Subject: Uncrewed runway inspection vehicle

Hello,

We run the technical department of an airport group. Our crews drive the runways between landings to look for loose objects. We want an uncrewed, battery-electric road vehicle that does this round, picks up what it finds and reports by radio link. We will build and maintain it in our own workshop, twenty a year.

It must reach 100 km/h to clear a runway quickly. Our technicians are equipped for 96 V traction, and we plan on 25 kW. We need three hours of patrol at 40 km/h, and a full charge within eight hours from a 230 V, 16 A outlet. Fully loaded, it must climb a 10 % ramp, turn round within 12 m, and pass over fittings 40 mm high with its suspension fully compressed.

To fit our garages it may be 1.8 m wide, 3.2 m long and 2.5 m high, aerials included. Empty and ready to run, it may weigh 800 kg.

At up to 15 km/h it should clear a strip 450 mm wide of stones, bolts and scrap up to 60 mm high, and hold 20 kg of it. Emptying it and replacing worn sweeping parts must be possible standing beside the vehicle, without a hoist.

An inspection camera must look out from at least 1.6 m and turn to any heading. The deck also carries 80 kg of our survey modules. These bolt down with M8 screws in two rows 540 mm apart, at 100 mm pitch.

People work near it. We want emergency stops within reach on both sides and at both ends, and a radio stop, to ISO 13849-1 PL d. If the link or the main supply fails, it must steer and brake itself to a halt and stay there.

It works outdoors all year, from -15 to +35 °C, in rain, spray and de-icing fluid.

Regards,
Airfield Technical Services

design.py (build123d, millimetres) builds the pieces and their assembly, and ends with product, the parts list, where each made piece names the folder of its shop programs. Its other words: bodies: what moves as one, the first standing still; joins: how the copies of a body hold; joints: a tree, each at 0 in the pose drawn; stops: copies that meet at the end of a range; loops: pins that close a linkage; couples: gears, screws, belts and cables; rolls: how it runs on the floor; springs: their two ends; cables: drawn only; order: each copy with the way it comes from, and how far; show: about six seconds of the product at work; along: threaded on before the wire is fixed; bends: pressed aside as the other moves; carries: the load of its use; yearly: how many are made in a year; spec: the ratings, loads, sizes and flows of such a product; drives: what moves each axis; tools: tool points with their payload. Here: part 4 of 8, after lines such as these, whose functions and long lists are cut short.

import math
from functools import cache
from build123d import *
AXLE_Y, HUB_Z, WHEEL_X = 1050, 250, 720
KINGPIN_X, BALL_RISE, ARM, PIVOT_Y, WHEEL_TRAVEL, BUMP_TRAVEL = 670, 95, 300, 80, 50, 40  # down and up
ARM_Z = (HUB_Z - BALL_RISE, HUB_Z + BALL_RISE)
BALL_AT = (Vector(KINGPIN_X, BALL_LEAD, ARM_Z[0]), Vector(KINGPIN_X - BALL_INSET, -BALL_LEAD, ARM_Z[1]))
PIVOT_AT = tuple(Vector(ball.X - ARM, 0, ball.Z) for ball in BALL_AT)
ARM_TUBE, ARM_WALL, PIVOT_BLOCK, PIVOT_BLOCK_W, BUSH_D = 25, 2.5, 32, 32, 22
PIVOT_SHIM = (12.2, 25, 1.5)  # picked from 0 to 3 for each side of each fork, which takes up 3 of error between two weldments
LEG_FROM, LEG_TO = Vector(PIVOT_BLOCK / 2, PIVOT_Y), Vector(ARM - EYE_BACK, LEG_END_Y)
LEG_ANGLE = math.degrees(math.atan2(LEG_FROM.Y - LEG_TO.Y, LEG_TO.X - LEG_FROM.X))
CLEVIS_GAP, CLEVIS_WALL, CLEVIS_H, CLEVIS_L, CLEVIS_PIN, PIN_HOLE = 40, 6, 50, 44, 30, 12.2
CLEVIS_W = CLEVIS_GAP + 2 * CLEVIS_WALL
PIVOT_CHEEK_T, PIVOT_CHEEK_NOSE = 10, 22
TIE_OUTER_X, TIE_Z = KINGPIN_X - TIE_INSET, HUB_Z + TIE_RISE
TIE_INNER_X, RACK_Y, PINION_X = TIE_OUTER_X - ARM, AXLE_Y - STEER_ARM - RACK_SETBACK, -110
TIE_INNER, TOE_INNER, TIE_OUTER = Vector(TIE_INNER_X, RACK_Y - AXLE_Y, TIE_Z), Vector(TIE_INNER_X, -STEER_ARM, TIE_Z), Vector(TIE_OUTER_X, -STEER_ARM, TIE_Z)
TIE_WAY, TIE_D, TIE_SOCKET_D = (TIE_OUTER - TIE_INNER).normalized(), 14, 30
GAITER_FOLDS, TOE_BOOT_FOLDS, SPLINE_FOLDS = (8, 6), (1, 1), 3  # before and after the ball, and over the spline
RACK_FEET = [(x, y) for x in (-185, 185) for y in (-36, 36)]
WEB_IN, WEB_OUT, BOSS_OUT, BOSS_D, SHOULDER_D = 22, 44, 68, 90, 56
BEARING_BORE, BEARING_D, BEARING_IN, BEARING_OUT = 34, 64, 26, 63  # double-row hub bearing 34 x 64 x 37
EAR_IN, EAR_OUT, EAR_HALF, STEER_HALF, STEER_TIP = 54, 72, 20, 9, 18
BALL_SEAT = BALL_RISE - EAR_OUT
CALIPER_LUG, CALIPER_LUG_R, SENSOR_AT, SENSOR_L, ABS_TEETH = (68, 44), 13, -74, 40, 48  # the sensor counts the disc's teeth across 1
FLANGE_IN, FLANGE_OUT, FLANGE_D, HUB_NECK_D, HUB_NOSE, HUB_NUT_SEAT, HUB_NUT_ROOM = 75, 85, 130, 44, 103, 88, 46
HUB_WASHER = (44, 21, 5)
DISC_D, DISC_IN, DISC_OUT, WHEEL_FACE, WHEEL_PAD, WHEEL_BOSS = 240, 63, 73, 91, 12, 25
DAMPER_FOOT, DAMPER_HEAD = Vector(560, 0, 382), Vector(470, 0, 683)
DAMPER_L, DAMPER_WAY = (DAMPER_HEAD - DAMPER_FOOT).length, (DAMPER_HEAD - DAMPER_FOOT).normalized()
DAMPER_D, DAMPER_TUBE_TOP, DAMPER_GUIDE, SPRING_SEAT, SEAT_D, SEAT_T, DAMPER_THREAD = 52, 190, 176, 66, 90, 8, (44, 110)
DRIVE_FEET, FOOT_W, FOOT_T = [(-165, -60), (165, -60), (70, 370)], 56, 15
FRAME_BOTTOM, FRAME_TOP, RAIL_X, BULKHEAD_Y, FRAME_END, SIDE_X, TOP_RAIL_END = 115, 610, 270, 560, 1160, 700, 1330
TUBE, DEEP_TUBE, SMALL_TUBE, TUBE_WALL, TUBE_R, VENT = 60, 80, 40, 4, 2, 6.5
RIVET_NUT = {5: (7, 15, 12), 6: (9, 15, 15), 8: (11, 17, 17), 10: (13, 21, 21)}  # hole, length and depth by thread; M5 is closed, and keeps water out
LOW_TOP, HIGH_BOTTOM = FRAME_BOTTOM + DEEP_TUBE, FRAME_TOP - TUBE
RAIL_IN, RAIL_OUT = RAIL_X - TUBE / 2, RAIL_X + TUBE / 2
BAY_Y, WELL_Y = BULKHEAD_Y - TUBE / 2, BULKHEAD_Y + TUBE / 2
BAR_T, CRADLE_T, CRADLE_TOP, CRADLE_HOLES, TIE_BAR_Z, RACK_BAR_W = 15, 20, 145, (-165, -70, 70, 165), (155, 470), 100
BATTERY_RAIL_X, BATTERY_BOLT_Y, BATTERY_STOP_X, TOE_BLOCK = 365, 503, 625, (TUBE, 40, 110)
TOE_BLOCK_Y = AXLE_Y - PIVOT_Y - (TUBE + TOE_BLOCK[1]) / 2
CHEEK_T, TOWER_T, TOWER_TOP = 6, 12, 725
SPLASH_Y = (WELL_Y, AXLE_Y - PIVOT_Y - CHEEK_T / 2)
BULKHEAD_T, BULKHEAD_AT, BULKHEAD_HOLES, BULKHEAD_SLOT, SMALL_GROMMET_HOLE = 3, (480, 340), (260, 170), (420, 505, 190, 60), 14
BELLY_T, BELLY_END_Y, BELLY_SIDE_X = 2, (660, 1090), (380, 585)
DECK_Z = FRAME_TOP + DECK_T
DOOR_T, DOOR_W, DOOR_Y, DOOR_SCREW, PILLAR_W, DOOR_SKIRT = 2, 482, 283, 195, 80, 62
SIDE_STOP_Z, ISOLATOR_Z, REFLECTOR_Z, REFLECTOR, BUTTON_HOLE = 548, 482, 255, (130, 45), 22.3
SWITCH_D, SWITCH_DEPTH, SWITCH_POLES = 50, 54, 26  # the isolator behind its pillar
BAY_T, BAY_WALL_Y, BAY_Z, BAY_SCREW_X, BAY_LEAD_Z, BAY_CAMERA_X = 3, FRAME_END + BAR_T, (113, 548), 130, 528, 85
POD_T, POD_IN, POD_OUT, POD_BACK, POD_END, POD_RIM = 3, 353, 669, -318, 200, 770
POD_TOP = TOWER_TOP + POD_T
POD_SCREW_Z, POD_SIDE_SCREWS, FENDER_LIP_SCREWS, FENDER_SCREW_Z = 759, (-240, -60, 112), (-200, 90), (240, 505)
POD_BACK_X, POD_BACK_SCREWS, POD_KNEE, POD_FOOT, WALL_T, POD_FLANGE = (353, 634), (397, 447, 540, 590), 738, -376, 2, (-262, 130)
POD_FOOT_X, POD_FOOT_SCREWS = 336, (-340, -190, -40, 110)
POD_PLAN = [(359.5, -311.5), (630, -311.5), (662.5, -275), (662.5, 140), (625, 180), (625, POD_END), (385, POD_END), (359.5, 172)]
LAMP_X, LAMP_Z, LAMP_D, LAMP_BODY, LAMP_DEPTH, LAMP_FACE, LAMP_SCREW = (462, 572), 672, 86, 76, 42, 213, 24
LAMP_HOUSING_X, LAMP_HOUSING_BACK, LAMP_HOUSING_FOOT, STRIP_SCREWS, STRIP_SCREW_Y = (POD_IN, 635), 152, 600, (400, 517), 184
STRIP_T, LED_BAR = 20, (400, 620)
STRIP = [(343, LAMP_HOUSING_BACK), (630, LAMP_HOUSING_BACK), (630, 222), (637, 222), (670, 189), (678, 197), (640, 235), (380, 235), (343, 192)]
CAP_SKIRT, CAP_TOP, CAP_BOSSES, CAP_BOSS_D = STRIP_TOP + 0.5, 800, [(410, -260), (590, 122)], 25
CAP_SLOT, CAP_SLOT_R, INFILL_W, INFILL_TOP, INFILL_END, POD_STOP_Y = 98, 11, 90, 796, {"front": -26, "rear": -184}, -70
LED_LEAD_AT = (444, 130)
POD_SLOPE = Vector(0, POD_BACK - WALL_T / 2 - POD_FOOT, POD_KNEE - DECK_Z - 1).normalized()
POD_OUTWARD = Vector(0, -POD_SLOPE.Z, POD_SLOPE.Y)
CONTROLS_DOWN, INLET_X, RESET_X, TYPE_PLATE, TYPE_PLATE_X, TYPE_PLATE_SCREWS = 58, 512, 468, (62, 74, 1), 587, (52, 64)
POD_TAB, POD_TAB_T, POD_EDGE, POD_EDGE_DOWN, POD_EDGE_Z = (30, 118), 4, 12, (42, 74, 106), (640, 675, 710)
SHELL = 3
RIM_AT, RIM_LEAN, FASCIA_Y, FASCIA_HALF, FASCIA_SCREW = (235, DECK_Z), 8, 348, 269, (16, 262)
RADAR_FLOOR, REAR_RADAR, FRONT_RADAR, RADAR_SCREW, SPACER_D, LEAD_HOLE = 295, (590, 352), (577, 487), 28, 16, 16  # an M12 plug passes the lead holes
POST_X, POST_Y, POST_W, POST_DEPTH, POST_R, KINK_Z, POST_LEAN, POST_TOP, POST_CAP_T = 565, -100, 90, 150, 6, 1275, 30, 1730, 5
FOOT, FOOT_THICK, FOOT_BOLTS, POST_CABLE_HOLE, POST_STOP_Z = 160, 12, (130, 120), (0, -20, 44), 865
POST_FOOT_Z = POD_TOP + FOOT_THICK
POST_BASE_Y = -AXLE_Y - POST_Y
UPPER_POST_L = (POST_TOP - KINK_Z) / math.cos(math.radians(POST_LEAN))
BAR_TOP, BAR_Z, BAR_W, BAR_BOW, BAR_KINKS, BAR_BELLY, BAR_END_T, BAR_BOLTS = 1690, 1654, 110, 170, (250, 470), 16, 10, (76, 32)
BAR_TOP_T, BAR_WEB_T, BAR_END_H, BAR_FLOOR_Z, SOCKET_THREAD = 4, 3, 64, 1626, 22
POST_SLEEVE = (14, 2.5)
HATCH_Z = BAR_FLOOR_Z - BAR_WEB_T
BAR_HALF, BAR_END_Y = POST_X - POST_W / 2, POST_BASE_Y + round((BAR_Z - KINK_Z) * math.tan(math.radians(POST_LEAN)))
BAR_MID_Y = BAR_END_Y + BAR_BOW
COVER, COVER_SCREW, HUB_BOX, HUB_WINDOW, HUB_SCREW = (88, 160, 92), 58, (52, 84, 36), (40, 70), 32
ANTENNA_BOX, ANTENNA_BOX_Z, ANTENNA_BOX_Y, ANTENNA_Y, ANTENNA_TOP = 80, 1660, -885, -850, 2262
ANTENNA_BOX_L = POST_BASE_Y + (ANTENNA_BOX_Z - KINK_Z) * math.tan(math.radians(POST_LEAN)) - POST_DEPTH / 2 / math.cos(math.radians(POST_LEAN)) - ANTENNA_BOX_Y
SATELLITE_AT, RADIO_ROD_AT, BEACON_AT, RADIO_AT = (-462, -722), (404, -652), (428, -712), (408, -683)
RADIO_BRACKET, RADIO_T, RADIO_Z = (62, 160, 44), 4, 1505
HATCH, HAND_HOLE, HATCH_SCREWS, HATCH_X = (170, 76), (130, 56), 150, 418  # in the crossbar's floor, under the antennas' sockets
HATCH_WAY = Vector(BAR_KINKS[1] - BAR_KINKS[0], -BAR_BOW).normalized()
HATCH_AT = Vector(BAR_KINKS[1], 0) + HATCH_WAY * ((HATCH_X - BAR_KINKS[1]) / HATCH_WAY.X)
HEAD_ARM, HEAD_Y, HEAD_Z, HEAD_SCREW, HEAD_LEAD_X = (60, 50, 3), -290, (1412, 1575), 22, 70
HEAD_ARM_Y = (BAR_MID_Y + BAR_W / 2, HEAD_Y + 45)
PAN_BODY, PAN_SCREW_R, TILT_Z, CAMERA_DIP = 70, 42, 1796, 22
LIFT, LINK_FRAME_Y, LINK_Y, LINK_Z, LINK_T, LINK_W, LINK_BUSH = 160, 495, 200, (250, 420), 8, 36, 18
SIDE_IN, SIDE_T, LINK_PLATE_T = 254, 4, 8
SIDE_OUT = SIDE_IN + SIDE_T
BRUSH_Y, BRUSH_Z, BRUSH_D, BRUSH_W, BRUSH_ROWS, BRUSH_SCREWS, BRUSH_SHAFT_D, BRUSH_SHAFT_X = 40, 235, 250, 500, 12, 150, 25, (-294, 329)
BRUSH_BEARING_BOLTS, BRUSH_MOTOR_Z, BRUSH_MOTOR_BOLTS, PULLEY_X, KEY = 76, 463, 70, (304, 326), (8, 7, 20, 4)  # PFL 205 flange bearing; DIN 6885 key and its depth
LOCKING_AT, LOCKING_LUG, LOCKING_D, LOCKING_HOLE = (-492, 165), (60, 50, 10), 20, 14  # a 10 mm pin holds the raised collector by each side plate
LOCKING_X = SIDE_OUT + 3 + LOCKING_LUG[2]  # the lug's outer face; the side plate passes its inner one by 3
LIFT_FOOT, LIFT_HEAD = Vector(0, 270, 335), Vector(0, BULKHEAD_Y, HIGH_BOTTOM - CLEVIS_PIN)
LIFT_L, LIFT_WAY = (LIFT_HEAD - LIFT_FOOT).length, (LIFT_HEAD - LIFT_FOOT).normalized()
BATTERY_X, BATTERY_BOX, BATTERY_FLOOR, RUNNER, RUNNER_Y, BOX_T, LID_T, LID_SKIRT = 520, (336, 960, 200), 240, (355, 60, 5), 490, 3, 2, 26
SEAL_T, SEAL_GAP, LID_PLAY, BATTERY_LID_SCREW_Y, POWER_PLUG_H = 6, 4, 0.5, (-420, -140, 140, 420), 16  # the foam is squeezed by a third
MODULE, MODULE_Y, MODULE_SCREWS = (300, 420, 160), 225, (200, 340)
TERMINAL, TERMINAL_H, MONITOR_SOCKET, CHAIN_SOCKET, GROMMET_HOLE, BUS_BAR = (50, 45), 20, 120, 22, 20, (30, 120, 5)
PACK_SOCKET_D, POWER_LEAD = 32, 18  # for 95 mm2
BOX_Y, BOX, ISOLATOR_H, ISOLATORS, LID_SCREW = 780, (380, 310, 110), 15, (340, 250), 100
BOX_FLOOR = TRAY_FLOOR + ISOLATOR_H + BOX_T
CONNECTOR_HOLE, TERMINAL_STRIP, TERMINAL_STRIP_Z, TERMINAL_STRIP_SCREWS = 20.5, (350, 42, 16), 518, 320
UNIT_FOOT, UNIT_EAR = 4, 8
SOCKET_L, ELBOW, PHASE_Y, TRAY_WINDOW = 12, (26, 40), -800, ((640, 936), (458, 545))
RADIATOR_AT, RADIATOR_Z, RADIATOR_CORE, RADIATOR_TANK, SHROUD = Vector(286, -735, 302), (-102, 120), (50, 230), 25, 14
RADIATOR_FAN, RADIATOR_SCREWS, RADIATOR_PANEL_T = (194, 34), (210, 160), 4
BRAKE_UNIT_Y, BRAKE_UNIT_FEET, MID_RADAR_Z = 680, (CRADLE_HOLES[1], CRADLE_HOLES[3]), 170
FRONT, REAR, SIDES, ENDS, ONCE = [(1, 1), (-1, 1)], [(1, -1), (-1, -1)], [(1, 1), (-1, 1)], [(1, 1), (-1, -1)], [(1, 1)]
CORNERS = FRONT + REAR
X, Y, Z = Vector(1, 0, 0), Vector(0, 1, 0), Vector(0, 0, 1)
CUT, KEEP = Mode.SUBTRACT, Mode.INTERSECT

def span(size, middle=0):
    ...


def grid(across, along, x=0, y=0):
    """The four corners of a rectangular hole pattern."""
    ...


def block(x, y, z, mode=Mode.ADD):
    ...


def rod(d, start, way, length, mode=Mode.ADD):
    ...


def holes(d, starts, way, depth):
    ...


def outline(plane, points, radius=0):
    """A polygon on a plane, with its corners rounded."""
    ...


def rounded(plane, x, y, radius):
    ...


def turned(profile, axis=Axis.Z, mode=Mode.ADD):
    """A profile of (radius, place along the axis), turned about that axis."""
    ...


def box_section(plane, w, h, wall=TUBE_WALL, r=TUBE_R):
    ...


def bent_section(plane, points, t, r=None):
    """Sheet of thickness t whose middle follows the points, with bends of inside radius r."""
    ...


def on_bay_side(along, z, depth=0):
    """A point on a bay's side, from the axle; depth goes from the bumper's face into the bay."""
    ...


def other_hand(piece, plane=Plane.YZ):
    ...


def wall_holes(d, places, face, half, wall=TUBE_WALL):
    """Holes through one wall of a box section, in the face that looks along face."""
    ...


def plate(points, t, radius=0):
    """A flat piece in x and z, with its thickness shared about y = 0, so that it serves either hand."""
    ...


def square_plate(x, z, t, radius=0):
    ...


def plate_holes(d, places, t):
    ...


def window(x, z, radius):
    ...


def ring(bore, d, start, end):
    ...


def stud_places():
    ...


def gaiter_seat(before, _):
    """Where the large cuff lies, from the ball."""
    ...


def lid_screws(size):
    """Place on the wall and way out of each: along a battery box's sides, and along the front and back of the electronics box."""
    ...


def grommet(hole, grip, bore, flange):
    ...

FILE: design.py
# ---------------------------------------------------------------- pods
@cache
def make_pod_tray_a():
    t, floor = POD_T, TOWER_TOP + POD_T / 2
    with BuildPart() as part:
        extrude(outline(Plane.XY.offset(TOWER_TOP), POD_PLAN), t)
        sides = [(POD_IN + t / 2, POD_RIM), (POD_IN + t / 2, floor), (POD_OUT - t / 2, floor), (POD_OUT - t / 2, POD_RIM)]
        extrude(bent_section(Plane.XZ.offset(-POD_FLANGE[0]), sides, t), POD_FLANGE[1] - POD_FLANGE[0], dir=Y)
        extrude(bent_section(Plane.YZ.offset(POD_BACK_SCREWS[0] - 17), [(POD_BACK + t / 2, POD_RIM), (POD_BACK + t / 2, floor), (POD_BACK + 30, floor)], t), POD_BACK_SCREWS[-1] - POD_BACK_SCREWS[0] + 34, dir=X)
        holes(RIVET_NUT[5][0], [(POD_IN, y, POD_SCREW_Z) for y in POD_SIDE_SCREWS], X, t)
        holes(RIVET_NUT[5][0], [(POD_OUT, y, POD_SCREW_Z) for y in FENDER_LIP_SCREWS], -X, t)
        holes(RIVET_NUT[5][0], [(x, POD_BACK, POD_SCREW_Z) for x in POD_BACK_SCREWS], Y, t)
        for d, places in ((11, grid(*FOOT_BOLTS, POST_X, POST_Y)), (POST_CABLE_HOLE[2], [(POST_X, POST_Y + POST_CABLE_HOLE[1])]), (6.6, CAP_BOSSES),
                          (5.5, [(x, STRIP_SCREW_Y) for x in STRIP_SCREWS]), (LEAD_HOLE + 6, [LED_LEAD_AT])):
            holes(d, [(x, y, TOWER_TOP) for x, y in places], Z, t)
    return part.part


def make_pod_tray_b():
    return other_hand(make_pod_tray_a())


def on_pod_back(x, down, out):
    """A point so far down the slope of a pod's back, and so far out from the middle of its sheet."""
    return Vector(x, POD_BACK - WALL_T / 2, POD_KNEE) - POD_SLOPE * down + POD_OUTWARD * out


def pod_edge_screws():
    """y and z of the row of screws at each end of a pod's side: into the tab of its back, and into the lamp housing."""
    back = [on_pod_back(0, down, -WALL_T / 2) for down in POD_EDGE_DOWN]
    return [(point.Y + POD_EDGE, point.Z) for point in back] + [(LAMP_HOUSING_BACK - POD_EDGE, z) for z in POD_EDGE_Z]


@cache
def make_pod_side_a():
    x, foot, back, start = POD_IN - WALL_T / 2, DECK_Z + WALL_T / 2, POD_BACK - WALL_T, POD_FOOT + 4
    with BuildPart() as part:
        extrude(bent_section(Plane.XZ.offset(-start), [(x, POD_RIM), (x, foot), (POD_FOOT_X - 10, foot)], WALL_T), LAMP_HOUSING_BACK - 1 - start, dir=Y)
        extrude(outline(Plane.YZ.offset(x), [(start, DECK_Z + 12), (back, POD_KNEE), (back, POD_RIM), (start, POD_RIM)]), WALL_T, both=True, mode=CUT)
        holes(5.5, [(POD_IN, y, POD_SCREW_Z) for y in POD_SIDE_SCREWS], -X, WALL_T)
        holes(5.5, [(POD_IN, y, z) for y, z in pod_edge_screws()], -X, WALL_T)
        holes(5.5, [(POD_FOOT_X, y, DECK_Z) for y in POD_FOOT_SCREWS], Z, WALL_T)
    return part.part


def make_pod_side_b():
    return other_hand(make_pod_side_a())


def pod_back():
    """Drawn about its own middle in x."""
    middle, y = sum(POD_BACK_X) / 2, POD_BACK - WALL_T / 2
    extrude(bent_section(Plane.YZ, [(y, POD_RIM), (y, POD_KNEE), (POD_FOOT, DECK_Z + 1)], WALL_T), POD_BACK_X[1] - middle, both=True)
    holes(5.5, [(x - middle, POD_BACK, POD_SCREW_Z) for x in POD_BACK_SCREWS], -Y, WALL_T)


def pod_back_holes(d, places, hand):
    holes(d, [on_pod_back(hand * (x - sum(POD_BACK_X) / 2), down, WALL_T) for x, down in places], -POD_OUTWARD, 2 * WALL_T)


def type_plate_screws():
    return grid(*TYPE_PLATE_SCREWS, TYPE_PLATE_X, CONTROLS_DOWN)


def make_pod_back():
    with BuildPart() as part:
        pod_back()
    return part.part


def make_rear_pod_back():
    with BuildPart() as part:
        pod_back()
        pod_back_holes(3, type_plate_screws(), 1)
    return part.part


def make_control_panel():
    # the back of the right rear pod, with the charging inlet and the reset button
    with BuildPart() as part:
        pod_back()
        for d, places in ((3, type_plate_screws()), (CONNECTOR_HOLE, [(INLET_X, CONTROLS_DOWN)]), (BUTTON_HOLE, [(RESET_X, CONTROLS_DOWN)])):
            pod_back_holes(d, places, -1)
    return part.part


def make_type_plate():
    w, h, t = TYPE_PLATE
    with BuildPart() as part:
        extrude(rounded(Plane.XY, span(w), span(h), 3), t)
        holes(3.4, [(x, y, 0) for x, y in grid(*TYPE_PLATE_SCREWS)], Z, t)
    return part.part


def make_pod_tab():
    # It ties a pod's back to its side
    top, foot = (on_pod_back(0, down, -WALL_T / 2) for down in POD_TAB)
    with BuildPart() as part:
        plate([(point.Y, point.Z) for point in (top, foot, foot + Y * 2 * POD_EDGE, top + Y * 2 * POD_EDGE)], POD_TAB_T)
        plate_holes(5, pod_edge_screws()[:3], POD_TAB_T)
    return part.part


def make_reset_button():
    with BuildPart() as part:
        turned([(0, -32), (10, -32), (10, -14), (11, -14), (11, 0), (14.5, 0), (14.5, 4), (11, 6), (10, 6), (10, 8), (0, 9)])
    return part.part

def infill(end):
    back, top = POD_BACK - WALL_T - POD_T / 2, INFILL_TOP - POD_T / 2
    extrude(bent_section(Plane.YZ, [(back, POD_KNEE + 4), (back, top), (end - POD_T / 2, top), (end - POD_T / 2, POD_TOP)], POD_T), INFILL_W / 2, both=True)
    holes(5.5, [(x - POST_X, POD_BACK - WALL_T, POD_SCREW_Z) for x in POD_BACK_SCREWS[2:]], -Y, POD_T)


def make_front_infill():
    with BuildPart() as part:
        infill(INFILL_END["front"])
        holes(BUTTON_HOLE, [(0, POD_STOP_Y, INFILL_TOP)], -Z, POD_T)
    return part.part


def make_rear_infill():
    with BuildPart() as part:
        infill(INFILL_END["rear"])
    return part.part


@cache
def make_lamp_housing_a():
    (a, b), back, foot, wall = LAMP_HOUSING_X, LAMP_HOUSING_BACK, LAMP_HOUSING_FOOT, 3
    with BuildPart() as part:
        extrude(outline(Plane.XY.offset(foot), [(a, back), (a, 178), (a + 34, LAMP_FACE), (b, LAMP_FACE), (b, back)]), TOWER_TOP - foot)
        extrude(outline(Plane.XY.offset(foot + wall), [(a + wall, back), (a + wall, 177), (a + 35, LAMP_FACE - wall), (b - wall, LAMP_FACE - wall), (b - wall, back)]), TOWER_TOP - foot - 2 * wall, mode=CUT)
        extrude(outline(Plane.YZ.offset(a + 34), [(LAMP_FACE, foot), (RIM_AT[0] - 2, foot), (RIM_AT[0] - 2, DECK_Z - 1), (LAMP_FACE, DECK_Z + 12)]), b - a - 34, dir=X)  # sill
        extrude(outline(Plane.XY.offset(DECK_Z - 5), [(a - 3, 176), (a, 176), (a + 35, LAMP_FACE - 1), (a + 35, RIM_AT[0] - 2), (a - 3, RIM_AT[0] - 2)]), 4)
        for x in LAMP_X:
            rod(LAMP_BODY + 7, (x, LAMP_FACE, LAMP_Z), -Y, LAMP_DEPTH + wall)
        for x in STRIP_SCREWS:
            rod(14, (x, STRIP_SCREW_Y, TOWER_TOP), -Z, 16)
        holes(LAMP_BODY + 0.8, [(x, LAMP_FACE, LAMP_Z) for x in LAMP_X], -Y, LAMP_DEPTH)
        floor = LAMP_FACE - LAMP_DEPTH
        for x in LAMP_X:  # open on both sides, so that air cools the lamps
            for s in (1, -1):
                block((x + s * 14, x + s * 45), (floor - wall, LAMP_FACE - 2 * wall), span(LAMP_BODY + 10, LAMP_Z), CUT)
        holes(4.5, [(x, floor, z) for x in LAMP_X for z in span(2 * LAMP_SCREW, LAMP_Z)], -Y, wall)
        holes(LEAD_HOLE, [(x, floor, LAMP_Z) for x in LAMP_X], -Y, wall)
        holes(6, [(x, STRIP_SCREW_Y, TOWER_TOP) for x in STRIP_SCREWS], -Z, 13)
        block((a, a + 9), (back - 2 * POD_EDGE + 2, back + 8), (POD_EDGE_Z[0] - 10, POD_EDGE_Z[-1] + 10))  # tongue behind the pod's side
        holes(6, [(a, y, z) for y, z in pod_edge_screws()[3:]], X, 9)
    return part.part


def make_lamp_housing_b():
    return other_hand(make_lamp_housing_a())


def make_lamp():
    with BuildPart() as part:
        turned([(0, -LAMP_DEPTH), (LAMP_BODY / 2, -LAMP_DEPTH), (LAMP_BODY / 2, 0.3), (LAMP_D / 2, 0.3), (LAMP_D / 2, 6), (LAMP_D / 2 - 3, 9), (30, 9), (30, 3), (0, 3)])
        holes(4, [(x, 0, -LAMP_DEPTH) for x in span(2 * LAMP_SCREW)], Z, 10)
    return part.part


def make_lens():
    with BuildPart() as part:
        with BuildSketch(Plane.XZ):
            with BuildLine():
                Polyline((0, 15), (0, 3), (30, 3), (30, 8))
                RadiusArc((30, 8), (0, 15), -68)
            make_face()
        revolve(axis=Axis.Z)
    return part.part


def make_light_strip():
    with BuildPart() as part:
        plate(STRIP, STRIP_T)
        plate_holes(5.5, [(x, STRIP_SCREW_Y) for x in STRIP_SCREWS], STRIP_T)
    return part.part


def make_led_bar():
    with BuildPart() as part:
        block(span(LED_BAR[1] - LED_BAR[0]), span(14), (0, 8))
    return part.part


def make_cap_boss():
    with BuildPart() as part:
        rod(CAP_BOSS_D, (0, 0, 0), Z, CAP_TOP - SHELL - POD_TOP)
        holes(6, [(0, 0, 0)], Z, 18)
    return part.part


def make_stop_collar():
    with BuildPart() as part:
        turned([(0, -42), (10, -42), (10, -14), (11, -14), (11, 0), (32, 0), (32, 2), (16, 4), (14, 12), (0, 12)])
    return part.part


def make_stop_button():
    with BuildPart() as part:
        turned([(0, 12), (10, 12), (10, 19), (20, 19), (20, 27), (14, 31), (0, 32)])
    return part.part


def make_isolator_switch():
    with BuildPart() as part:
        extrude(rounded(Plane.XY, span(60), span(60), 6), 6)
        rod(44, (0, 0, 6), Z, 10)
        extrude(rounded(Plane.XY.offset(16), span(54), span(14), 5), 16)
        turned([(0, -SWITCH_DEPTH), (SWITCH_D / 2 - 1, -SWITCH_DEPTH), (SWITCH_D / 2 - 1, -14), (SWITCH_D / 2, -14), (SWITCH_D / 2, 0), (0, 0)])
        for y in span(SWITCH_POLES):
            rod(POWER_LEAD + 3, (0, y, -SWITCH_DEPTH), -Z, SOCKET_L)
    return part.part


def make_panel_nut():
    with BuildPart() as part:
        with BuildSketch():
            RegularPolygon(13.5, 6, major_radius=False)
            Circle(11, mode=CUT)
        extrude(amount=6)
    return part.part


# ---------------------------------------------------------------- gantry
LEAN = math.radians(POST_LEAN)
POST_UP = Vector(0, math.sin(LEAN), math.cos(LEAN))
UPPER_POST = Plane((0, POST_BASE_Y, KINK_Z), x_dir=X, z_dir=POST_UP)


def make_post_foot():
    with BuildPart() as part:
        square_plate(span(FOOT), span(FOOT), FOOT_THICK, 6)
        plate_holes(11, grid(*FOOT_BOLTS), FOOT_THICK)
        plate_holes(POST_CABLE_HOLE[2], [POST_CABLE_HOLE[:2]], FOOT_THICK)
    return part.part


def make_lower_post():
    height = KINK_Z - POST_FOOT_Z
    with BuildPart() as part:
        extrude(box_section(Plane.XY, POST_W, POST_DEPTH, r=POST_R), height + 40)
        split(bisect_by=Plane((0, 0, height), z_dir=-(Z + POST_UP)))
        wall_holes(SOCKET_THREAD, [(0, 0, POST_STOP_Z - POST_FOOT_Z)], -Y, POST_DEPTH / 2)
    return part.part


def make_upper_post():
    own = UPPER_POST.to_local_coords
    with BuildPart() as part:
        extrude(box_section(Plane.XY.offset(-40), POST_W, POST_DEPTH, r=POST_R), UPPER_POST_L + 100)
        split(bisect_by=Plane((0, 0, 0), z_dir=(0, -math.sin(LEAN / 2), math.cos(LEAN / 2))))
        split(bisect_by=Plane((0, 0, UPPER_POST_L), z_dir=(0, math.sin(LEAN), -math.cos(LEAN))))
        holes(POST_SLEEVE[0], [own(Vector(POST_W / 2, y, z)) for y, z in grid(*BAR_BOLTS, BAR_END_Y, BAR_Z)], -X, POST_W)
        holes(SOCKET_THREAD, [own(Vector(POST_W / 2, BAR_END_Y, BAR_Z))], -X, POST_W)
        wall_holes(24, [(0, 0, own(Vector(0, ANTENNA_BOX_Y + ANTENNA_BOX_L, ANTENNA_BOX_Z)).Z)], -Y, POST_DEPTH / 2)
    return part.part


def make_post_sleeve():
    d, wall = POST_SLEEVE
    with BuildPart() as part:
        ring(d - 2 * wall, d, -POST_W, 0)
    return part.part


def make_post_bush():
    with BuildPart() as part:
        grommet(POST_CABLE_HOLE[2], TOWER_T + POD_T + FOOT_THICK, 34, 4)
    return part.part


def make_cable_bush():
    with BuildPart() as part:
        ring(18, SOCKET_THREAD, -10, 0)
    return part.part


def make_small_grommet():
    with BuildPart() as part:
        grommet(SMALL_GROMMET_HOLE, BAR_WEB_T, 10, 1.8)
    return part.part


def make_post_cap():
    with BuildPart() as part:
        square_plate(span(POST_W), span(round(POST_DEPTH / math.cos(LEAN))), POST_CAP_T, POST_R)
        window(span(HUB_WINDOW[0]), span(HUB_WINDOW[1]), 6)
        plate_holes(4, [(0, y) for y in span(2 * COVER_SCREW)] + [(x, 0) for x in span(2 * HUB_SCREW)], POST_CAP_T)
    return part.part


def make_gantry_hub():
    # its sockets look down into the post
    w, l, h = HUB_BOX
    with BuildPart() as part:
        extrude(rounded(Plane.XY, span(w), span(l), 5), h)
        extrude(rounded(Plane.XY, span(2 * HUB_SCREW + 12), span(20), 4), UNIT_FOOT)
        holes(4.5, [(x, 0, 0) for x in span(2 * HUB_SCREW)], Z, UNIT_FOOT)
    return part.part


def make_antenna_box():
    with BuildPart() as part:
        extrude(box_section(Plane.XZ, ANTENNA_BOX, ANTENNA_BOX, r=POST_R), ANTENNA_BOX_L + 40, dir=Y)
        split(bisect_by=Plane((0, ANTENNA_BOX_L, 0), z_dir=(0, -math.cos(LEAN), math.sin(LEAN))))
        wall_holes(16, [(0, ANTENNA_Y - ANTENNA_BOX_Y, 0)], Z, ANTENNA_BOX / 2)  # N socket
    return part.part


def make_corner_cover():
    w, l, h = COVER
    with BuildPart() as part:
        for inset, mode in ((0, Mode.ADD), (2.5, CUT)):
            with BuildPart(mode=mode) as skin:
                loft([rounded(Plane.XY, span(w - 2 * inset), span(l - 2 * inset), 18 - inset), rounded(Plane.XY.offset(h - inset), span(w - 6 - 2 * inset), span(l - 16 - 2 * inset), 18 - inset)], ruled=True)
                fillet(skin.edges().group_by(Axis.Z)[-1], 10 - inset)
        for y in span(2 * COVER_SCREW):
            rod(14, (0, y, 0), Z, h - 1)
        holes(9, [(0, y, 4) for y in span(2 * COVER_SCREW)], Z, h)
        holes(4.5, [(0, y, 0) for y in span(2 * COVER_SCREW)], Z, 4)
    return part.part


def bar_line(end, shift=0):
    """The crossbar's bow in plan, from one post to the other."""
    half = [(BAR_KINKS[0], BAR_BOW + shift), (BAR_KINKS[1], shift), (end, shift)]
    return [*[(-x, y) for x, y in half[::-1]], *half]


WEB_END, WEB_SHIFT, BAR_UNDER = BAR_HALF - BAR_END_T, (BAR_W - BAR_WEB_T) / 2, BAR_TOP - BAR_TOP_T - BAR_END_H


def make_bar_web():
    with BuildPart() as part:
        low = BAR_UNDER - BAR_BELLY
        extrude(bent_section(Plane.XY.offset(low), bar_line(WEB_END), BAR_WEB_T), BAR_END_H + BAR_BELLY)
        for s in (1, -1):
            belly = [(s * (BAR_KINKS[0] + 10), low), (s * (BAR_KINKS[1] - 10), BAR_UNDER), (s * BAR_HALF, BAR_UNDER), (s * BAR_HALF, low)]
            extrude(outline(Plane.XZ, belly), 2 * BAR_BOW, both=True, mode=CUT)
    return part.part


def pan_screws():
    return [tuple((X * PAN_SCREW_R).rotate(Axis.Z, 45 + 90 * k))[:2] for k in range(4)]


def make_bar_top():
    with BuildPart() as part:
        plate(bar_line(BAR_HALF, BAR_W / 2 + 1) + bar_line(BAR_HALF, -BAR_W / 2 - 1)[::-1], BAR_TOP_T)
        plate_holes(PAN_BODY + 0.5, [(0, BAR_BOW)], BAR_TOP_T)
        plate_holes(4, [(x, BAR_BOW + y) for x, y in pan_screws()], BAR_TOP_T)
        plate_holes(16, [(x, y - BAR_END_Y) for x, y in (SATELLITE_AT, RADIO_ROD_AT, BEACON_AT)], BAR_TOP_T)
    return part.part


def hatch_plane(side):
    return Plane((side * HATCH_AT.X, HATCH_AT.Y, 0), x_dir=(side * HATCH_WAY.X, HATCH_WAY.Y, 0), z_dir=Z)


def hatch_screws(side):
    return [hatch_plane(side).from_local_coords((x, 0, 0)) for x in span(HATCH_SCREWS)]


def hatch(side):
    extrude(rounded(hatch_plane(side), *map(span, HATCH), 14), BAR_WEB_T)
    holes(5.5, hatch_screws(side), Z, BAR_WEB_T)


def make_bar_hatch():
    with BuildPart() as part:
        hatch(-1)
    return part.part


def make_radio_hatch():
    # The radio's two leads pass its grommet by their small ends, SMA and M8
    x, y = RADIO_AT[0], RADIO_AT[1] - BAR_END_Y
    with BuildPart() as part:
        hatch(1)
        holes(RIVET_NUT[5][0], [(a, y, 0) for a in span(40, x)], Z, BAR_WEB_T)
        holes(SMALL_GROMMET_HOLE, [(x, y, 0)], Z, BAR_WEB_T)
    return part.part


def make_bar_floor():
    with BuildPart() as part:
        extrude(outline(Plane.XY, bar_line(WEB_END, WEB_SHIFT) + bar_line(WEB_END, -WEB_SHIFT)[::-1]), BAR_WEB_T)
        for s in (1, -1):
            extrude(bent_section(Plane.XY, bar_line(WEB_END, s * WEB_SHIFT), BAR_WEB_T), BAR_WEB_T, mode=CUT)
        for s in (1, -1):
            extrude(rounded(hatch_plane(s), *map(span, HAND_HOLE), 16), BAR_WEB_T, mode=CUT)
            holes(RIVET_NUT[5][0], hatch_screws(s), Z, BAR_WEB_T)
        holes(SMALL_GROMMET_HOLE, [(HEAD_LEAD_X, BAR_BOW, 0)], Z, BAR_WEB_T)
    return part.part


def make_bar_end():
    with BuildPart() as part:
        square_plate(span(BAR_W), span(BAR_END_H), BAR_END_T)
        plate_holes(8, grid(*BAR_BOLTS), BAR_END_T)
        plate_holes(SOCKET_THREAD + 2, [(0, 0)], BAR_END_T)
    return part.part


def make_head_arm():
    w, h, wall = HEAD_ARM
    with BuildPart() as part:
        extrude(box_section(Plane.XZ, w, h, wall), HEAD_ARM_Y[1] - HEAD_ARM_Y[0], dir=Y)
        screws = [(0, y - HEAD_ARM_Y[0], 0) for y in span(2 * HEAD_SCREW, HEAD_Y)]
        wall_holes(6.6, screws, -Z, h / 2, wall)
        wall_holes(12, screws, Z, h / 2, wall)  # way in for the screws
    return part.part


def make_sensor_head():
    top = BAR_Z - HEAD_ARM[1] / 2
    low, high = HEAD_Z[0] - top, HEAD_Z[1] - top
    with BuildPart() as part:
        extrude(rounded(Plane.XY.offset(low), span(150), span(150), 40), high - low)
        chamfer(part.edges().filter_by(Plane.XY), 12)
        for z in (low + 22, low + 70, high - 34):  # ribs
            extrude(rounded(Plane.XY.offset(z), span(164), span(164), 46), 16)
        for x in range(-32, 33, 16):  # cooling fins
            block(span(5, x), span(160), (low + 86, high - 34))
        rod(74, (0, 0, 0), -Z, -high)
        holes(6, [(0, y, 0) for y in span(2 * HEAD_SCREW)], -Z, 14)
    return part.part


def make_pan_base():
    with BuildPart() as part:
        r = PAN_BODY / 2
        turned([(0, -54), (r, -54), (r, 0), (PAN_SCREW_R + 7, 0), (PAN_SCREW_R + 7, 5), (20.03, 5), (20.03, -10), (26, -10), (26, -30.1), (0, -30.1)])
        holes(4.5, [(x, y, 0) for x, y in pan_screws()], Z, 5)
    return part.part


def make_camera_yoke():
    tilt = TILT_Z - BAR_TOP
    with BuildPart() as part:
        with BuildSketch(Plane.YZ):
            with Locations((0, tilt)):
                Circle(26)
            Polygon((-20, 9), (20, 9), (26, tilt), (-26, tilt), align=None)
        extrude(amount=57, both=True)
        extrude(outline(Plane.XZ, [(-44, 40), (-26, 20), (26, 20), (44, 40), (44, 2 * tilt), (-44, 2 * tilt)]), 40, both=True, mode=CUT)
        for s in (1, -1):
            extrude(outline(Plane.XZ, [(s * 58, 36), (s * 32, 8), (s * 58, 8)]), 40, both=True, mode=CUT)
        turned([(0, -30), (25.9, -30), (25.9, -10.1), (20, -10.1), (20, 5.2), (33, 5.2), (33, 18), (0, 18)])
        holes(20.06, [(-54, 0, tilt)], X, 108)
    return part.part


def make_camera():
    # z is the line of sight and y is up
    with BuildPart() as part:
        rod(86, (0, 0, -72), Z, 150)
        fillet(part.edges().sort_by(Axis.Z)[0], 26)
        holes(79, [(0, 0, 56)], Z, 22)
        split(bisect_by=Plane((0, 43, 78), z_dir=(0, 18, -86)))  # sun shield
        rod(20, (-53.9, 0, 0), X, 107.8)
        rod(40, (-43.9, 0, 0), X, 87.8)
    return part.part


def make_camera_window():
    with BuildPart() as part:
        turned([(0, 56), (39.5, 56), (39.5, 60), (22, 60), (20, 58.5), (0, 61)])
    return part.part


def stem(d=16):
    rod(d, (0, 0, 0), -Z, 14)


def make_rod_antenna():
    h = ANTENNA_TOP - ANTENNA_BOX_Z - ANTENNA_BOX / 2
    with BuildPart() as part:
        turned([(0, 0), (29, 0), (29, 8), (21, 45), (20, h), (0, h)])
        fillet(part.edges().sort_by(Axis.Z)[-1], 12)
        stem()
    return part.part


def make_radio_antenna():
    with BuildPart() as part:
        turned([(0, 0), (22, 0), (22, 40), (18, 46), (18, 306), (20, 306), (20, 316), (0, 318)])
        stem()
    return part.part


def make_satellite_antenna():
    with BuildPart() as part:
        turned([(0, 0), (48, 0), (48, 34), (38, 48), (0, 62)])
        rod(52, (-20, 0, 20), Z, 122)
        fillet(part.edges().sort_by(Axis.Z)[-1], 10)
        stem()
    return part.part


def make_beacon():
    with BuildPart() as part:
        rod(54, (0, 0, 0), Z, 70)
        fillet(part.edges().sort_by(Axis.Z)[-1], 12)
        stem()
    return part.part


def make_side_camera():
    with BuildPart() as part:
        turned([(0, 0), (20, 0), (20, 14), (0, 14)])
        with Locations((0, 0, 24)):
            Sphere(27, arc_size1=-30)
        stem(SOCKET_THREAD)
    return part.part


def make_radio_bracket():
    (w, h, flange), t = RADIO_BRACKET, RADIO_T
    with BuildPart() as part:
        extrude(bent_section(Plane.YZ, [(-flange / 2, -t / 2), ((flange - t) / 2, -t / 2), ((flange - t) / 2, -h)], t), w / 2, both=True)
        holes(5.5, [(x, 0, 0) for x in span(40)], -Z, t)
        holes(SMALL_GROMMET_HOLE + 5, [(0, 0, 0)], -Z, t)
        holes(4.5, [(0, flange / 2, z - HATCH_Z) for z in span(50, RADIO_Z)], -Y, t)
    return part.part


def make_radio():
    with BuildPart() as part:
        extrude(rounded(Plane.XY, span(80), span(68), 6), 36)
        chamfer(part.edges().group_by(Axis.Z)[-1], 3)
        rod(12, (40, 0, 18), X, SOCKET_L)
        holes(4, [(x, 0, 0) for x in span(50)], Z, 10)
    return part.part


# ---------------------------------------------------------------- standard parts
HEXAGON = {3: 5.5, 4: 7, 5: 8, 6: 10, 8: 13, 10: 16, 12: 18, 20: 30}  # across flats
HEX_HEAD, NUT, LOCK_NUT = {6: 4, 8: 5.3, 10: 6.4, 12: 7.5, 20: 12.5}, {12: 10.8}, {3: (2.4, 4), 5: (4.7, 6.2), 8: (6.8, 9.2), 10: (8.4, 11.4), 12: (10.8, 14.4), 20: (18, 24)}
KEY_SIZE = {3: 2.5, 4: 3, 5: 4, 6: 5, 8: 6, 10: 8}
BUTTON = {3: (5.7, 1.65, 2), 4: (7.6, 2.2, 2.5), 5: (9.5, 2.75, 3), 6: (10.5, 3.3, 4), 8: (14, 4.4, 5)}  # head across, high, key
CAP_HEAD = {3: 5.5, 4: 7, 5: 8.5, 6: 10, 8: 13, 10: 16}
WASHER_NUT = {10: (24, 2.5, 10), 12: (28, 3, 12)}  # washer across and thick, nut high
BOLT_THREAD = 30


def hexagon(across, start, height, mode=Mode.ADD):
    with BuildSketch(Plane.XY.offset(start)) as sketch:
        RegularPolygon(across / 2, 6, major_radius=False)
    extrude(sketch.sketch, height, mode=mode)


def hex_socket(across, top, depth):
    hexagon(across, top, -depth, CUT)


def make_flange_bolt(length):
    # M12; its plain shank lies in both legs of the fork
    with BuildPart() as part:
        turned([(0, -length), (5, -length), (6, 1 - length), (6, 0), (13, 0), (13, 1.8), (8, 4), (0, 4)])
        hexagon(16, 0, 11.5)
    return part.part


def make_washer_nut(d):
    across, t, high = WASHER_NUT[d]
    with BuildPart() as part:
        hexagon(HEXAGON[d], t, high)
        holes(d, [(0, 0, t)], Z, high)
        ring(d + 1, across, 0, t)
    return part.part


def make_washer(bore, d, t):
    with BuildPart() as part:
        ring(bore, d, 0, t)
    return part.part


def make_ring_screw():
    with BuildPart() as part:
        turned([(0, -14), (2.5, -14), (3, -13.5), (3, 0), (8, 0), (8, 4), (7, 5), (0, 5)])
        block(span(25), span(2), span(1.6, 2.5))
        with Locations((0, 0, 2.5)):
            Torus(12.5, 1.5)
    return part.part


def make_wide_screw(d, head, length=16):
    r, high = d / 2, 0.75 * d
    with BuildPart() as part:
        turned([(0, -length), (r - 0.5, -length), (r, 0.5 - length), (r, 0), (head / 2, 0), (head / 2, high / 2), ((head - high) / 2, high), (0, high)])
        hex_socket(d - 2, high, r)
    return part.part


@cache
def make_standard(name):
    kind, size = name.split()
    d, length = (*map(float, size.lstrip("M").split("x")), 0)[:2]
    r = d / 2
    shank = [(0, -length), (r - 0.5, -length), (r, 0.5 - length), (r, 0)]
    with BuildPart() as part:
        if kind == "ISO7380":
            across, high, key = BUTTON[d]
            turned([*shank, (across / 2, 0), (across / 2, 0.2 * high), (0.4 * across, 0.62 * high), (0.22 * across, high), (0, high)])
            hex_socket(key, high, 0.6 * high)
        elif kind == "ISO4762":
            turned([*shank, (CAP_HEAD[d] / 2, 0), (CAP_HEAD[d] / 2, d), (0, d)])
            hex_socket(KEY_SIZE[d], d, 0.55 * d)
        elif kind == "ISO10642":
            turned([*shank[:3], (r, -0.62 * d), (1.12 * d, 0), (0, 0)])
            hex_socket(BUTTON[d][2], 0, 0.4 * d)
        elif kind == "ISO4017":
            turned([*shank, (0, 0)])
            hexagon(HEXAGON[d], 0, HEX_HEAD[d])
        elif kind == "ISO4026":
            turned([*shank, (0, 0)])
            hex_socket(r, 0, r)
        elif kind == "ISO4032":
            hexagon(HEXAGON[d], 0, NUT[d])
            holes(d, [(0, 0, 0)], Z, NUT[d])
        elif kind == "ISO10511":
            hexagon(HEXAGON[d], 0, LOCK_NUT[d][0])
            rod(0.94 * HEXAGON[d], (0, 0, 0), Z, LOCK_NUT[d][1])
            holes(d, [(0, 0, 0)], Z, LOCK_NUT[d][1])
        elif kind == "DIN1587":
            hexagon(HEXAGON[d], 0, 0.8 * d)
            rod(17.1, (0, 0, 0), Z, 15.45)
            with Locations((0, 0, 15.45)):
                Sphere(8.55, arc_size1=0, align=(Align.CENTER, Align.CENTER, Align.MIN))
            holes(d, [(0, 0, 0)], Z, 1.2 * d)
        elif kind == "INSERT":
            ring(d, d + 1, -length, 0)
        elif kind == "STANDOFF":
            ring(d, 4.2, 0, length)
    return part.part


# ---------------------------------------------------------------- where each copy stands
def at(point, z=Z, x=None, y=None):
    """A place on the right and toward the front. The piece is alike on both sides of its xz plane, or of its yz plane if y is given."""
    return Vector(point), Vector(z), x or (None if y else Y if abs(Vector(z).X) > 0.9 else X), y


def flipped(v, signs):
    return Vector(v.X * signs[0], v.Y * signs[1], v.Z)


def spots(signs, *places, ahead=0):
    """The places, mirrored to each of the sides, ends or corners."""
    return [Plane(flipped(point + Y * ahead, s), x_dir=flipped(x, s) if x else flipped(y, s).cross(flipped(z, s)), z_dir=flipped(z, s)).location
            for s in signs for point, z, x, y in places]


def corners(*places, signs=CORNERS):
    return spots(signs, *places, ahead=AXLE_Y)


def once(*places):
    return spots(ONCE, *places)


def lying(z, x=0, y=0):
    """A plate laid level, with its middle at this height."""
    return at((x, y, z), z=Y)


POST_Z, TOP_Z, LOW_Z = (LOW_TOP + HIGH_BOTTOM) / 2, FRAME_TOP - TUBE / 2, FRAME_BOTTOM + DEEP_TUBE / 2
SILL_X, SILL_Z = SIDE_X - SMALL_TUBE / 2, LOW_TOP + SMALL_TUBE / 2
PIVOTS = [(s, pivot) for pivot in PIVOT_AT for s in (1, -1)]
FORK_HALF = [CLEVIS_GAP / 2 + PIVOT_CHEEK_T] * 2 + [CLEVIS_W / 2] * 2
ON_HUB, ON_WHEEL, ON_AXLE = (at((x, 0, HUB_Z), z=X) for x in (KINGPIN_X, WHEEL_X, 0))
STUDS_AT = [(BALL_AT[0], Z), (BALL_AT[1], -Z), (TIE_OUTER, -Z)]
on_ball_studs = lambda depth: [at(ball + way * depth, z=way) for ball, way in STUDS_AT]
on_forks = lambda side: [at(pivot + Y * s * (PIVOT_Y + side * half), z=Y * s * side) for (s, pivot), half in zip(PIVOTS, FORK_HALF)]
BALLS, BALL_NUTS = on_ball_studs(0), on_ball_studs(BALL_RISE - EAR_IN)
LEG_MIDDLE, LEG_TURN = (LEG_FROM + LEG_TO) / 2, math.radians(LEG_ANGLE)
up_damper = lambda s: at(DAMPER_FOOT + DAMPER_WAY * s, z=DAMPER_WAY, x=Y.cross(DAMPER_WAY))
on_studs = lambda out: [at((KINGPIN_X + out, y, HUB_Z + z), z=X) for y, z in stud_places()]
on_tie_rods = lambda place: corners(place(TIE_INNER, TIE_WAY), signs=FRONT) + corners(place(TOE_INNER, X), signs=REAR)
RACK, DRIVE = once(at((0, RACK_Y, TIE_Z))), once(at((0, -AXLE_Y, HUB_Z)))
on_drive_feet = lambda rise, way=Z: once(*[at((x, y - AXLE_Y, CRADLE_TOP + rise), z=way) for x, y in DRIVE_FEET])
HANDED = spots(ENDS, at((0, AXLE_Y, 0)))
AT_FRONT, AT_REAR = HANDED[:1], HANDED[1:]
LINK_WAY = Vector(0, LINK_Y - LINK_FRAME_Y, LIFT / 2).normalized()
LINK_PINS = [(y, z + rise) for z in LINK_Z for y, rise in ((LINK_FRAME_Y, 0), (LINK_Y, LIFT / 2))]
ON_BRUSH, ON_BRUSH_MOTOR = once(at((0, BRUSH_Y, BRUSH_Z))), once(at((SIDE_IN, BRUSH_Y, BRUSH_MOTOR_Z), z=X))
ON_LIFT = once(at(LIFT_HEAD, z=-LIFT_WAY, y=X))
BATTERIES = spots(ENDS, at((BATTERY_X, 0, BATTERY_FLOOR)))
TERMINAL_Z = BOX_T + MODULE[2] + TERMINAL_H
in_batteries = lambda *places: [box * place for box in BATTERIES for place in once(*places)]
ELECTRONICS = Pos(0, BOX_Y, BOX_FLOOR - BOX_T)
lid_screw_places = lambda size: [at(place + way * (LID_T + LID_PLAY), z=way) for place, way in lid_screws(size)]
BAY_FACE = BAY_WALL_Y + BAY_T
on_controls = lambda x, side: corners(at(on_pod_back(x, CONTROLS_DOWN, side * WALL_T / 2), z=POD_OUTWARD * side), signs=REAR[:1])
ON_BULKHEAD = at((BULKHEAD_AT[0], WELL_Y, BULKHEAD_AT[1]), z=Y, x=Z)
in_lamp = lambda x: at((x, LAMP_FACE, LAMP_Z), z=Y, x=Z)
behind_radar = lambda radar, y, way: [at((x, y, radar[1]), z=way) for x in span(2 * RADAR_SCREW, radar[0])]
RADARS = [FRONT_RADAR] * len(FRONT) + [REAR_RADAR] * len(REAR)
by_radar = lambda places: [place for signs, radar in zip(CORNERS, RADARS) for place in corners(*places(radar), signs=[signs])]
on_bay = lambda along, z, depth, way: at(on_bay_side(along, z, depth), z=way, x=Z)
STOP_BUTTONS = (corners(at((POST_X, POD_STOP_Y, INFILL_TOP)), signs=FRONT) + spots(SIDES, at((SIDE_X + DOOR_T, 0, SIDE_STOP_Z), z=X))
                + corners(at((POST_X, POST_Y + POST_DEPTH / 2, POST_STOP_Z), z=Y), signs=REAR))
on_posts = lambda y, z: spots(SIDES, at((POST_X, y, z), y=Y))
SIGHT = Vector(0, -math.cos(math.radians(CAMERA_DIP)), -math.sin(math.radians(CAMERA_DIP)))
ON_BAR, ON_CAMERA = once(at((0, BAR_MID_Y, BAR_TOP))), once(at((0, BAR_MID_Y, TILT_Z), z=SIGHT, x=X))
RADIO_LEG = RADIO_AT[1] + RADIO_BRACKET[2] / 2

PLACES = {
    # frame
    "Top rail": spots(SIDES, at((RAIL_X, 0, TOP_Z))),
    "Axle rail": spots(CORNERS, at((RAIL_X, (WELL_Y + FRAME_END) / 2, LOW_Z))),
    "Main cross member": spots(ENDS, at((0, BULKHEAD_Y, LOW_Z))),
    "Deck cross member": once(*[at((0, y, TOP_Z)) for y in (BULKHEAD_Y, -BULKHEAD_Y, 0, AXLE_Y + PIVOT_Y, -AXLE_Y - PIVOT_Y)]),
    "Outrigger": spots(CORNERS, at(((RAIL_OUT + SIDE_X) / 2, BULKHEAD_Y, TOP_Z))),
    "Leg": spots(CORNERS, *[at((RAIL_X, y, POST_Z)) for y in (BULKHEAD_Y, AXLE_Y + PIVOT_Y, AXLE_Y - PIVOT_Y)]),
    "Corner post": spots(CORNERS, at((SIDE_X - TUBE / 2, BULKHEAD_Y, POST_Z))),
    "Side rail": spots(SIDES, at((SILL_X, 0, FRAME_TOP - SMALL_TUBE / 2))),
    "Sill": spots(SIDES, at((SILL_X, 0, SILL_Z))),
    "Battery rail": spots(SIDES, at((BATTERY_RAIL_X, 0, SILL_Z))),
    "Battery slide": spots(CORNERS, at((0, BATTERY_BOLT_Y, SILL_Z))),
    "Splash guard": spots(CORNERS, at((0, sum(SPLASH_Y) / 2, 0))),
    "Tie bar": spots(ENDS, *[at((0, FRAME_END + BAR_T / 2, z)) for z in TIE_BAR_Z]),
    "Cradle bar": once(*[at((0, y, CRADLE_TOP - CRADLE_T / 2)) for y in (BRAKE_UNIT_Y, DRIVE_FEET[2][1] - AXLE_Y, DRIVE_FEET[0][1] - AXLE_Y)]),
    "Rack bar": once(at((0, RACK_Y, LOW_TOP - BAR_T / 2))),
    "Toe block": spots(REAR, at((RAIL_X, TOE_BLOCK_Y, LOW_TOP), x=Y)),
    "Pivot cheek": corners(*[at((0, y, 0)) for s in (1, -1) for y in span(CLEVIS_GAP + PIVOT_CHEEK_T, s * PIVOT_Y)]),
    "Clevis": corners(*[at((RAIL_OUT, s * PIVOT_Y, ARM_Z[1]), z=X, x=Z) for s in (1, -1)], at(DAMPER_HEAD + Z * CLEVIS_PIN, z=-Z)) + once(at(LIFT_HEAD + Z * CLEVIS_PIN, z=-Z, x=Y)),
    "Tower cheek": corners(*[at((0, s * PIVOT_Y, 0)) for s in (1, -1)]),
    "Tower plate": corners(lying(TOWER_TOP - TOWER_T / 2)),
    "Bulkhead": spots(CORNERS, at((0, WELL_Y - BULKHEAD_T / 2, 0))),
    "Radiator panel": once(at((RADIATOR_AT.X + RADIATOR_PANEL_T / 2, 0, 0), x=Y)),
    "Link plate": spots(SIDES, at((SIDE_OUT - LINK_PLATE_T / 2, 0, 0), x=Y)),
    "Locking lug": spots(SIDES, at((LOCKING_X - LOCKING_LUG[2] / 2, 0, 0), x=Y)),
    "Locking pin": spots(SIDES, at((LOCKING_X, *LOCKING_AT), z=X)),
    "End belly plate": spots(ENDS, lying(FRAME_BOTTOM - BELLY_T / 2)),
    "Side belly plate": spots(SIDES, lying(FRAME_BOTTOM - BELLY_T / 2)),

    "Belly screw": spots(CORNERS, *[at((x, y, FRAME_BOTTOM - BELLY_T), z=-Z) for x, y in [*((RAIL_X, y) for y in BELLY_END_Y), *((x, BULKHEAD_Y) for x in BELLY_SIDE_X)]]),
    # suspension and wheels
    "Wishbone leg": corners(*[at(pivot + Vector(LEG_MIDDLE.X, s * LEG_MIDDLE.Y), z=(math.sin(LEG_TURN), s * math.cos(LEG_TURN), 0), x=Vector(math.cos(LEG_TURN), -s * math.sin(LEG_TURN))) for s, pivot in PIVOTS]),
    "Pivot block": corners(*[at(pivot + Y * s * PIVOT_Y) for s, pivot in PIVOTS]),
    "Bush shell": (IN_PIVOTS := corners(*[at(pivot + Y * s * PIVOT_Y, z=Y * s) for s, pivot in PIVOTS])),
    "Bush sleeve": [place * Rot(turn, 0, 0) for place in IN_PIVOTS for turn in (0, 180)],
    "Pivot shim": [place * Rot(turn, 0, 0) * Pos(0, 0, CLEVIS_GAP / 2 - PIVOT_SHIM[2]) for place in IN_PIVOTS for turn in (0, 180)],
    "Lower pivot bolt": corners(*on_forks(1)[:2]),
    "Pivot bolt": corners(*on_forks(1)[2:]),
    "Pivot nut": corners(*on_forks(-1)),
    "Ball eye": [place for signs in CORNERS for ball, way in STUDS_AT[:2] for place in corners(at(ball, z=way * math.prod(signs)), signs=[signs])],
    "Ball housing": corners(*BALLS[:2]),
    "Ball circlip": corners(*[at(ball - way * ARM_TUBE / 2, z=-way) for ball, way in STUDS_AT[:2]]),
    "Ball stud": corners(*BALLS[:2]),
    "Ball nut": corners(*BALL_NUTS[:2]),
    "Taper seat": corners(*on_ball_studs(BALL_SEAT)),
    "Damper lug": corners(*[at(DAMPER_FOOT + Y * s * (CLEVIS_GAP + CLEVIS_WALL) / 2) for s in (1, -1)]),
    "Damper body": corners(up_damper(0)),
    "Damper rod": corners(up_damper(0)),
    "Spring": corners(up_damper(SPRING_SEAT)),
    "Spring seat": corners(up_damper(SPRING_SEAT)),
    "Lock ring": corners(up_damper(SPRING_SEAT - SEAT_T)),
    "Damper bolt": corners(*[at(eye + Y * CLEVIS_W / 2, z=Y) for eye in (DAMPER_FOOT, DAMPER_HEAD)]),
    "Damper nut": corners(*[at(eye - Y * CLEVIS_W / 2, z=-Y) for eye in (DAMPER_FOOT, DAMPER_HEAD)]),
    "Upright A": corners(ON_HUB, signs=ENDS),
    "Upright B": corners(ON_HUB, signs=CORNERS[1:3]),
    **{name: corners(ON_HUB) for name in ("Bearing outer ring", "Bearing inner ring", "Circlip", "Hub", "Brake disc", "Caliper")},
    "Caliper bolt": corners(*[at((KINGPIN_X + WEB_IN, CALIPER_LUG[0], z), z=-X) for z in span(2 * CALIPER_LUG[1], HUB_Z)]),
    "Speed sensor": corners(at((KINGPIN_X + WEB_IN, SENSOR_AT, HUB_Z), z=-X)),
    "Hub washer": corners(at((KINGPIN_X + BEARING_IN, 0, HUB_Z), z=-X), signs=FRONT),
    "Hub bolt": corners(at((KINGPIN_X + BEARING_IN - HUB_WASHER[2], 0, HUB_Z), z=-X), signs=FRONT),
    "Hub nut": corners(at((KINGPIN_X + HUB_NUT_SEAT, 0, HUB_Z), z=X)),
    "Wheel stud": corners(*on_studs(FLANGE_IN)),
    "Wheel nut": corners(*on_studs(WHEEL_FACE + WHEEL_PAD)),
    "Rim": corners(ON_WHEEL),
    "Tyre": corners(ON_WHEEL),
    # steering and brakes
    "Tie rod socket": on_tie_rods(lambda ball, way: at(ball, z=X)),
    "Rack gaiter": corners(at(TIE_INNER, z=X), signs=FRONT),
    "Gaiter clip": corners(at(TIE_INNER + X * sum(gaiter_seat(*GAITER_FOLDS)) / 2, z=X, x=Z), signs=FRONT),
    "Toe link boot": corners(at(TOE_INNER, z=X), signs=REAR),
    "Toe boot clip": corners(at(TOE_INNER + X * sum(gaiter_seat(*TOE_BOOT_FOLDS)) / 2, z=X, x=Z), signs=REAR),
    "Tie rod": on_tie_rods(lambda ball, way: at(ball, z=way, x=Z)),
    "Jam nut": on_tie_rods(lambda ball, way: at(TIE_OUTER - way * 50, z=-way, x=Z)),
    "Rod end": on_tie_rods(lambda ball, way: at(TIE_OUTER, z=-Z, x=way)),
    "Rod end ball": corners(BALLS[2]),
    "Rod end nut": corners(BALL_NUTS[2]),
    **{name: RACK for name in ("Rack housing", "Rack", "Steering pinion", "Steering motor", "Steering rotor")},
    "Rack screw": once(*[at((x, RACK_Y + y, LOW_TOP + 12)) for x, y in RACK_FEET]),
    "Brake unit": once(at((0, BRAKE_UNIT_Y, CRADLE_TOP))),
    "Brake unit screw": once(*[at((x, BRAKE_UNIT_Y, CRADLE_TOP + 10)) for x in BRAKE_UNIT_FEET]),
    # drive
    **{name: DRIVE for name in ("Reducer case", "Differential", "Layshaft", "Traction rotor", "Traction stator", "Resolver", "Motor housing")},
    **{name: corners(ON_AXLE, signs=REAR) for name in ("Reducer output", "Output bearing", "Inner yoke", "Spline boot", "Drive shaft", "Outer yoke")},
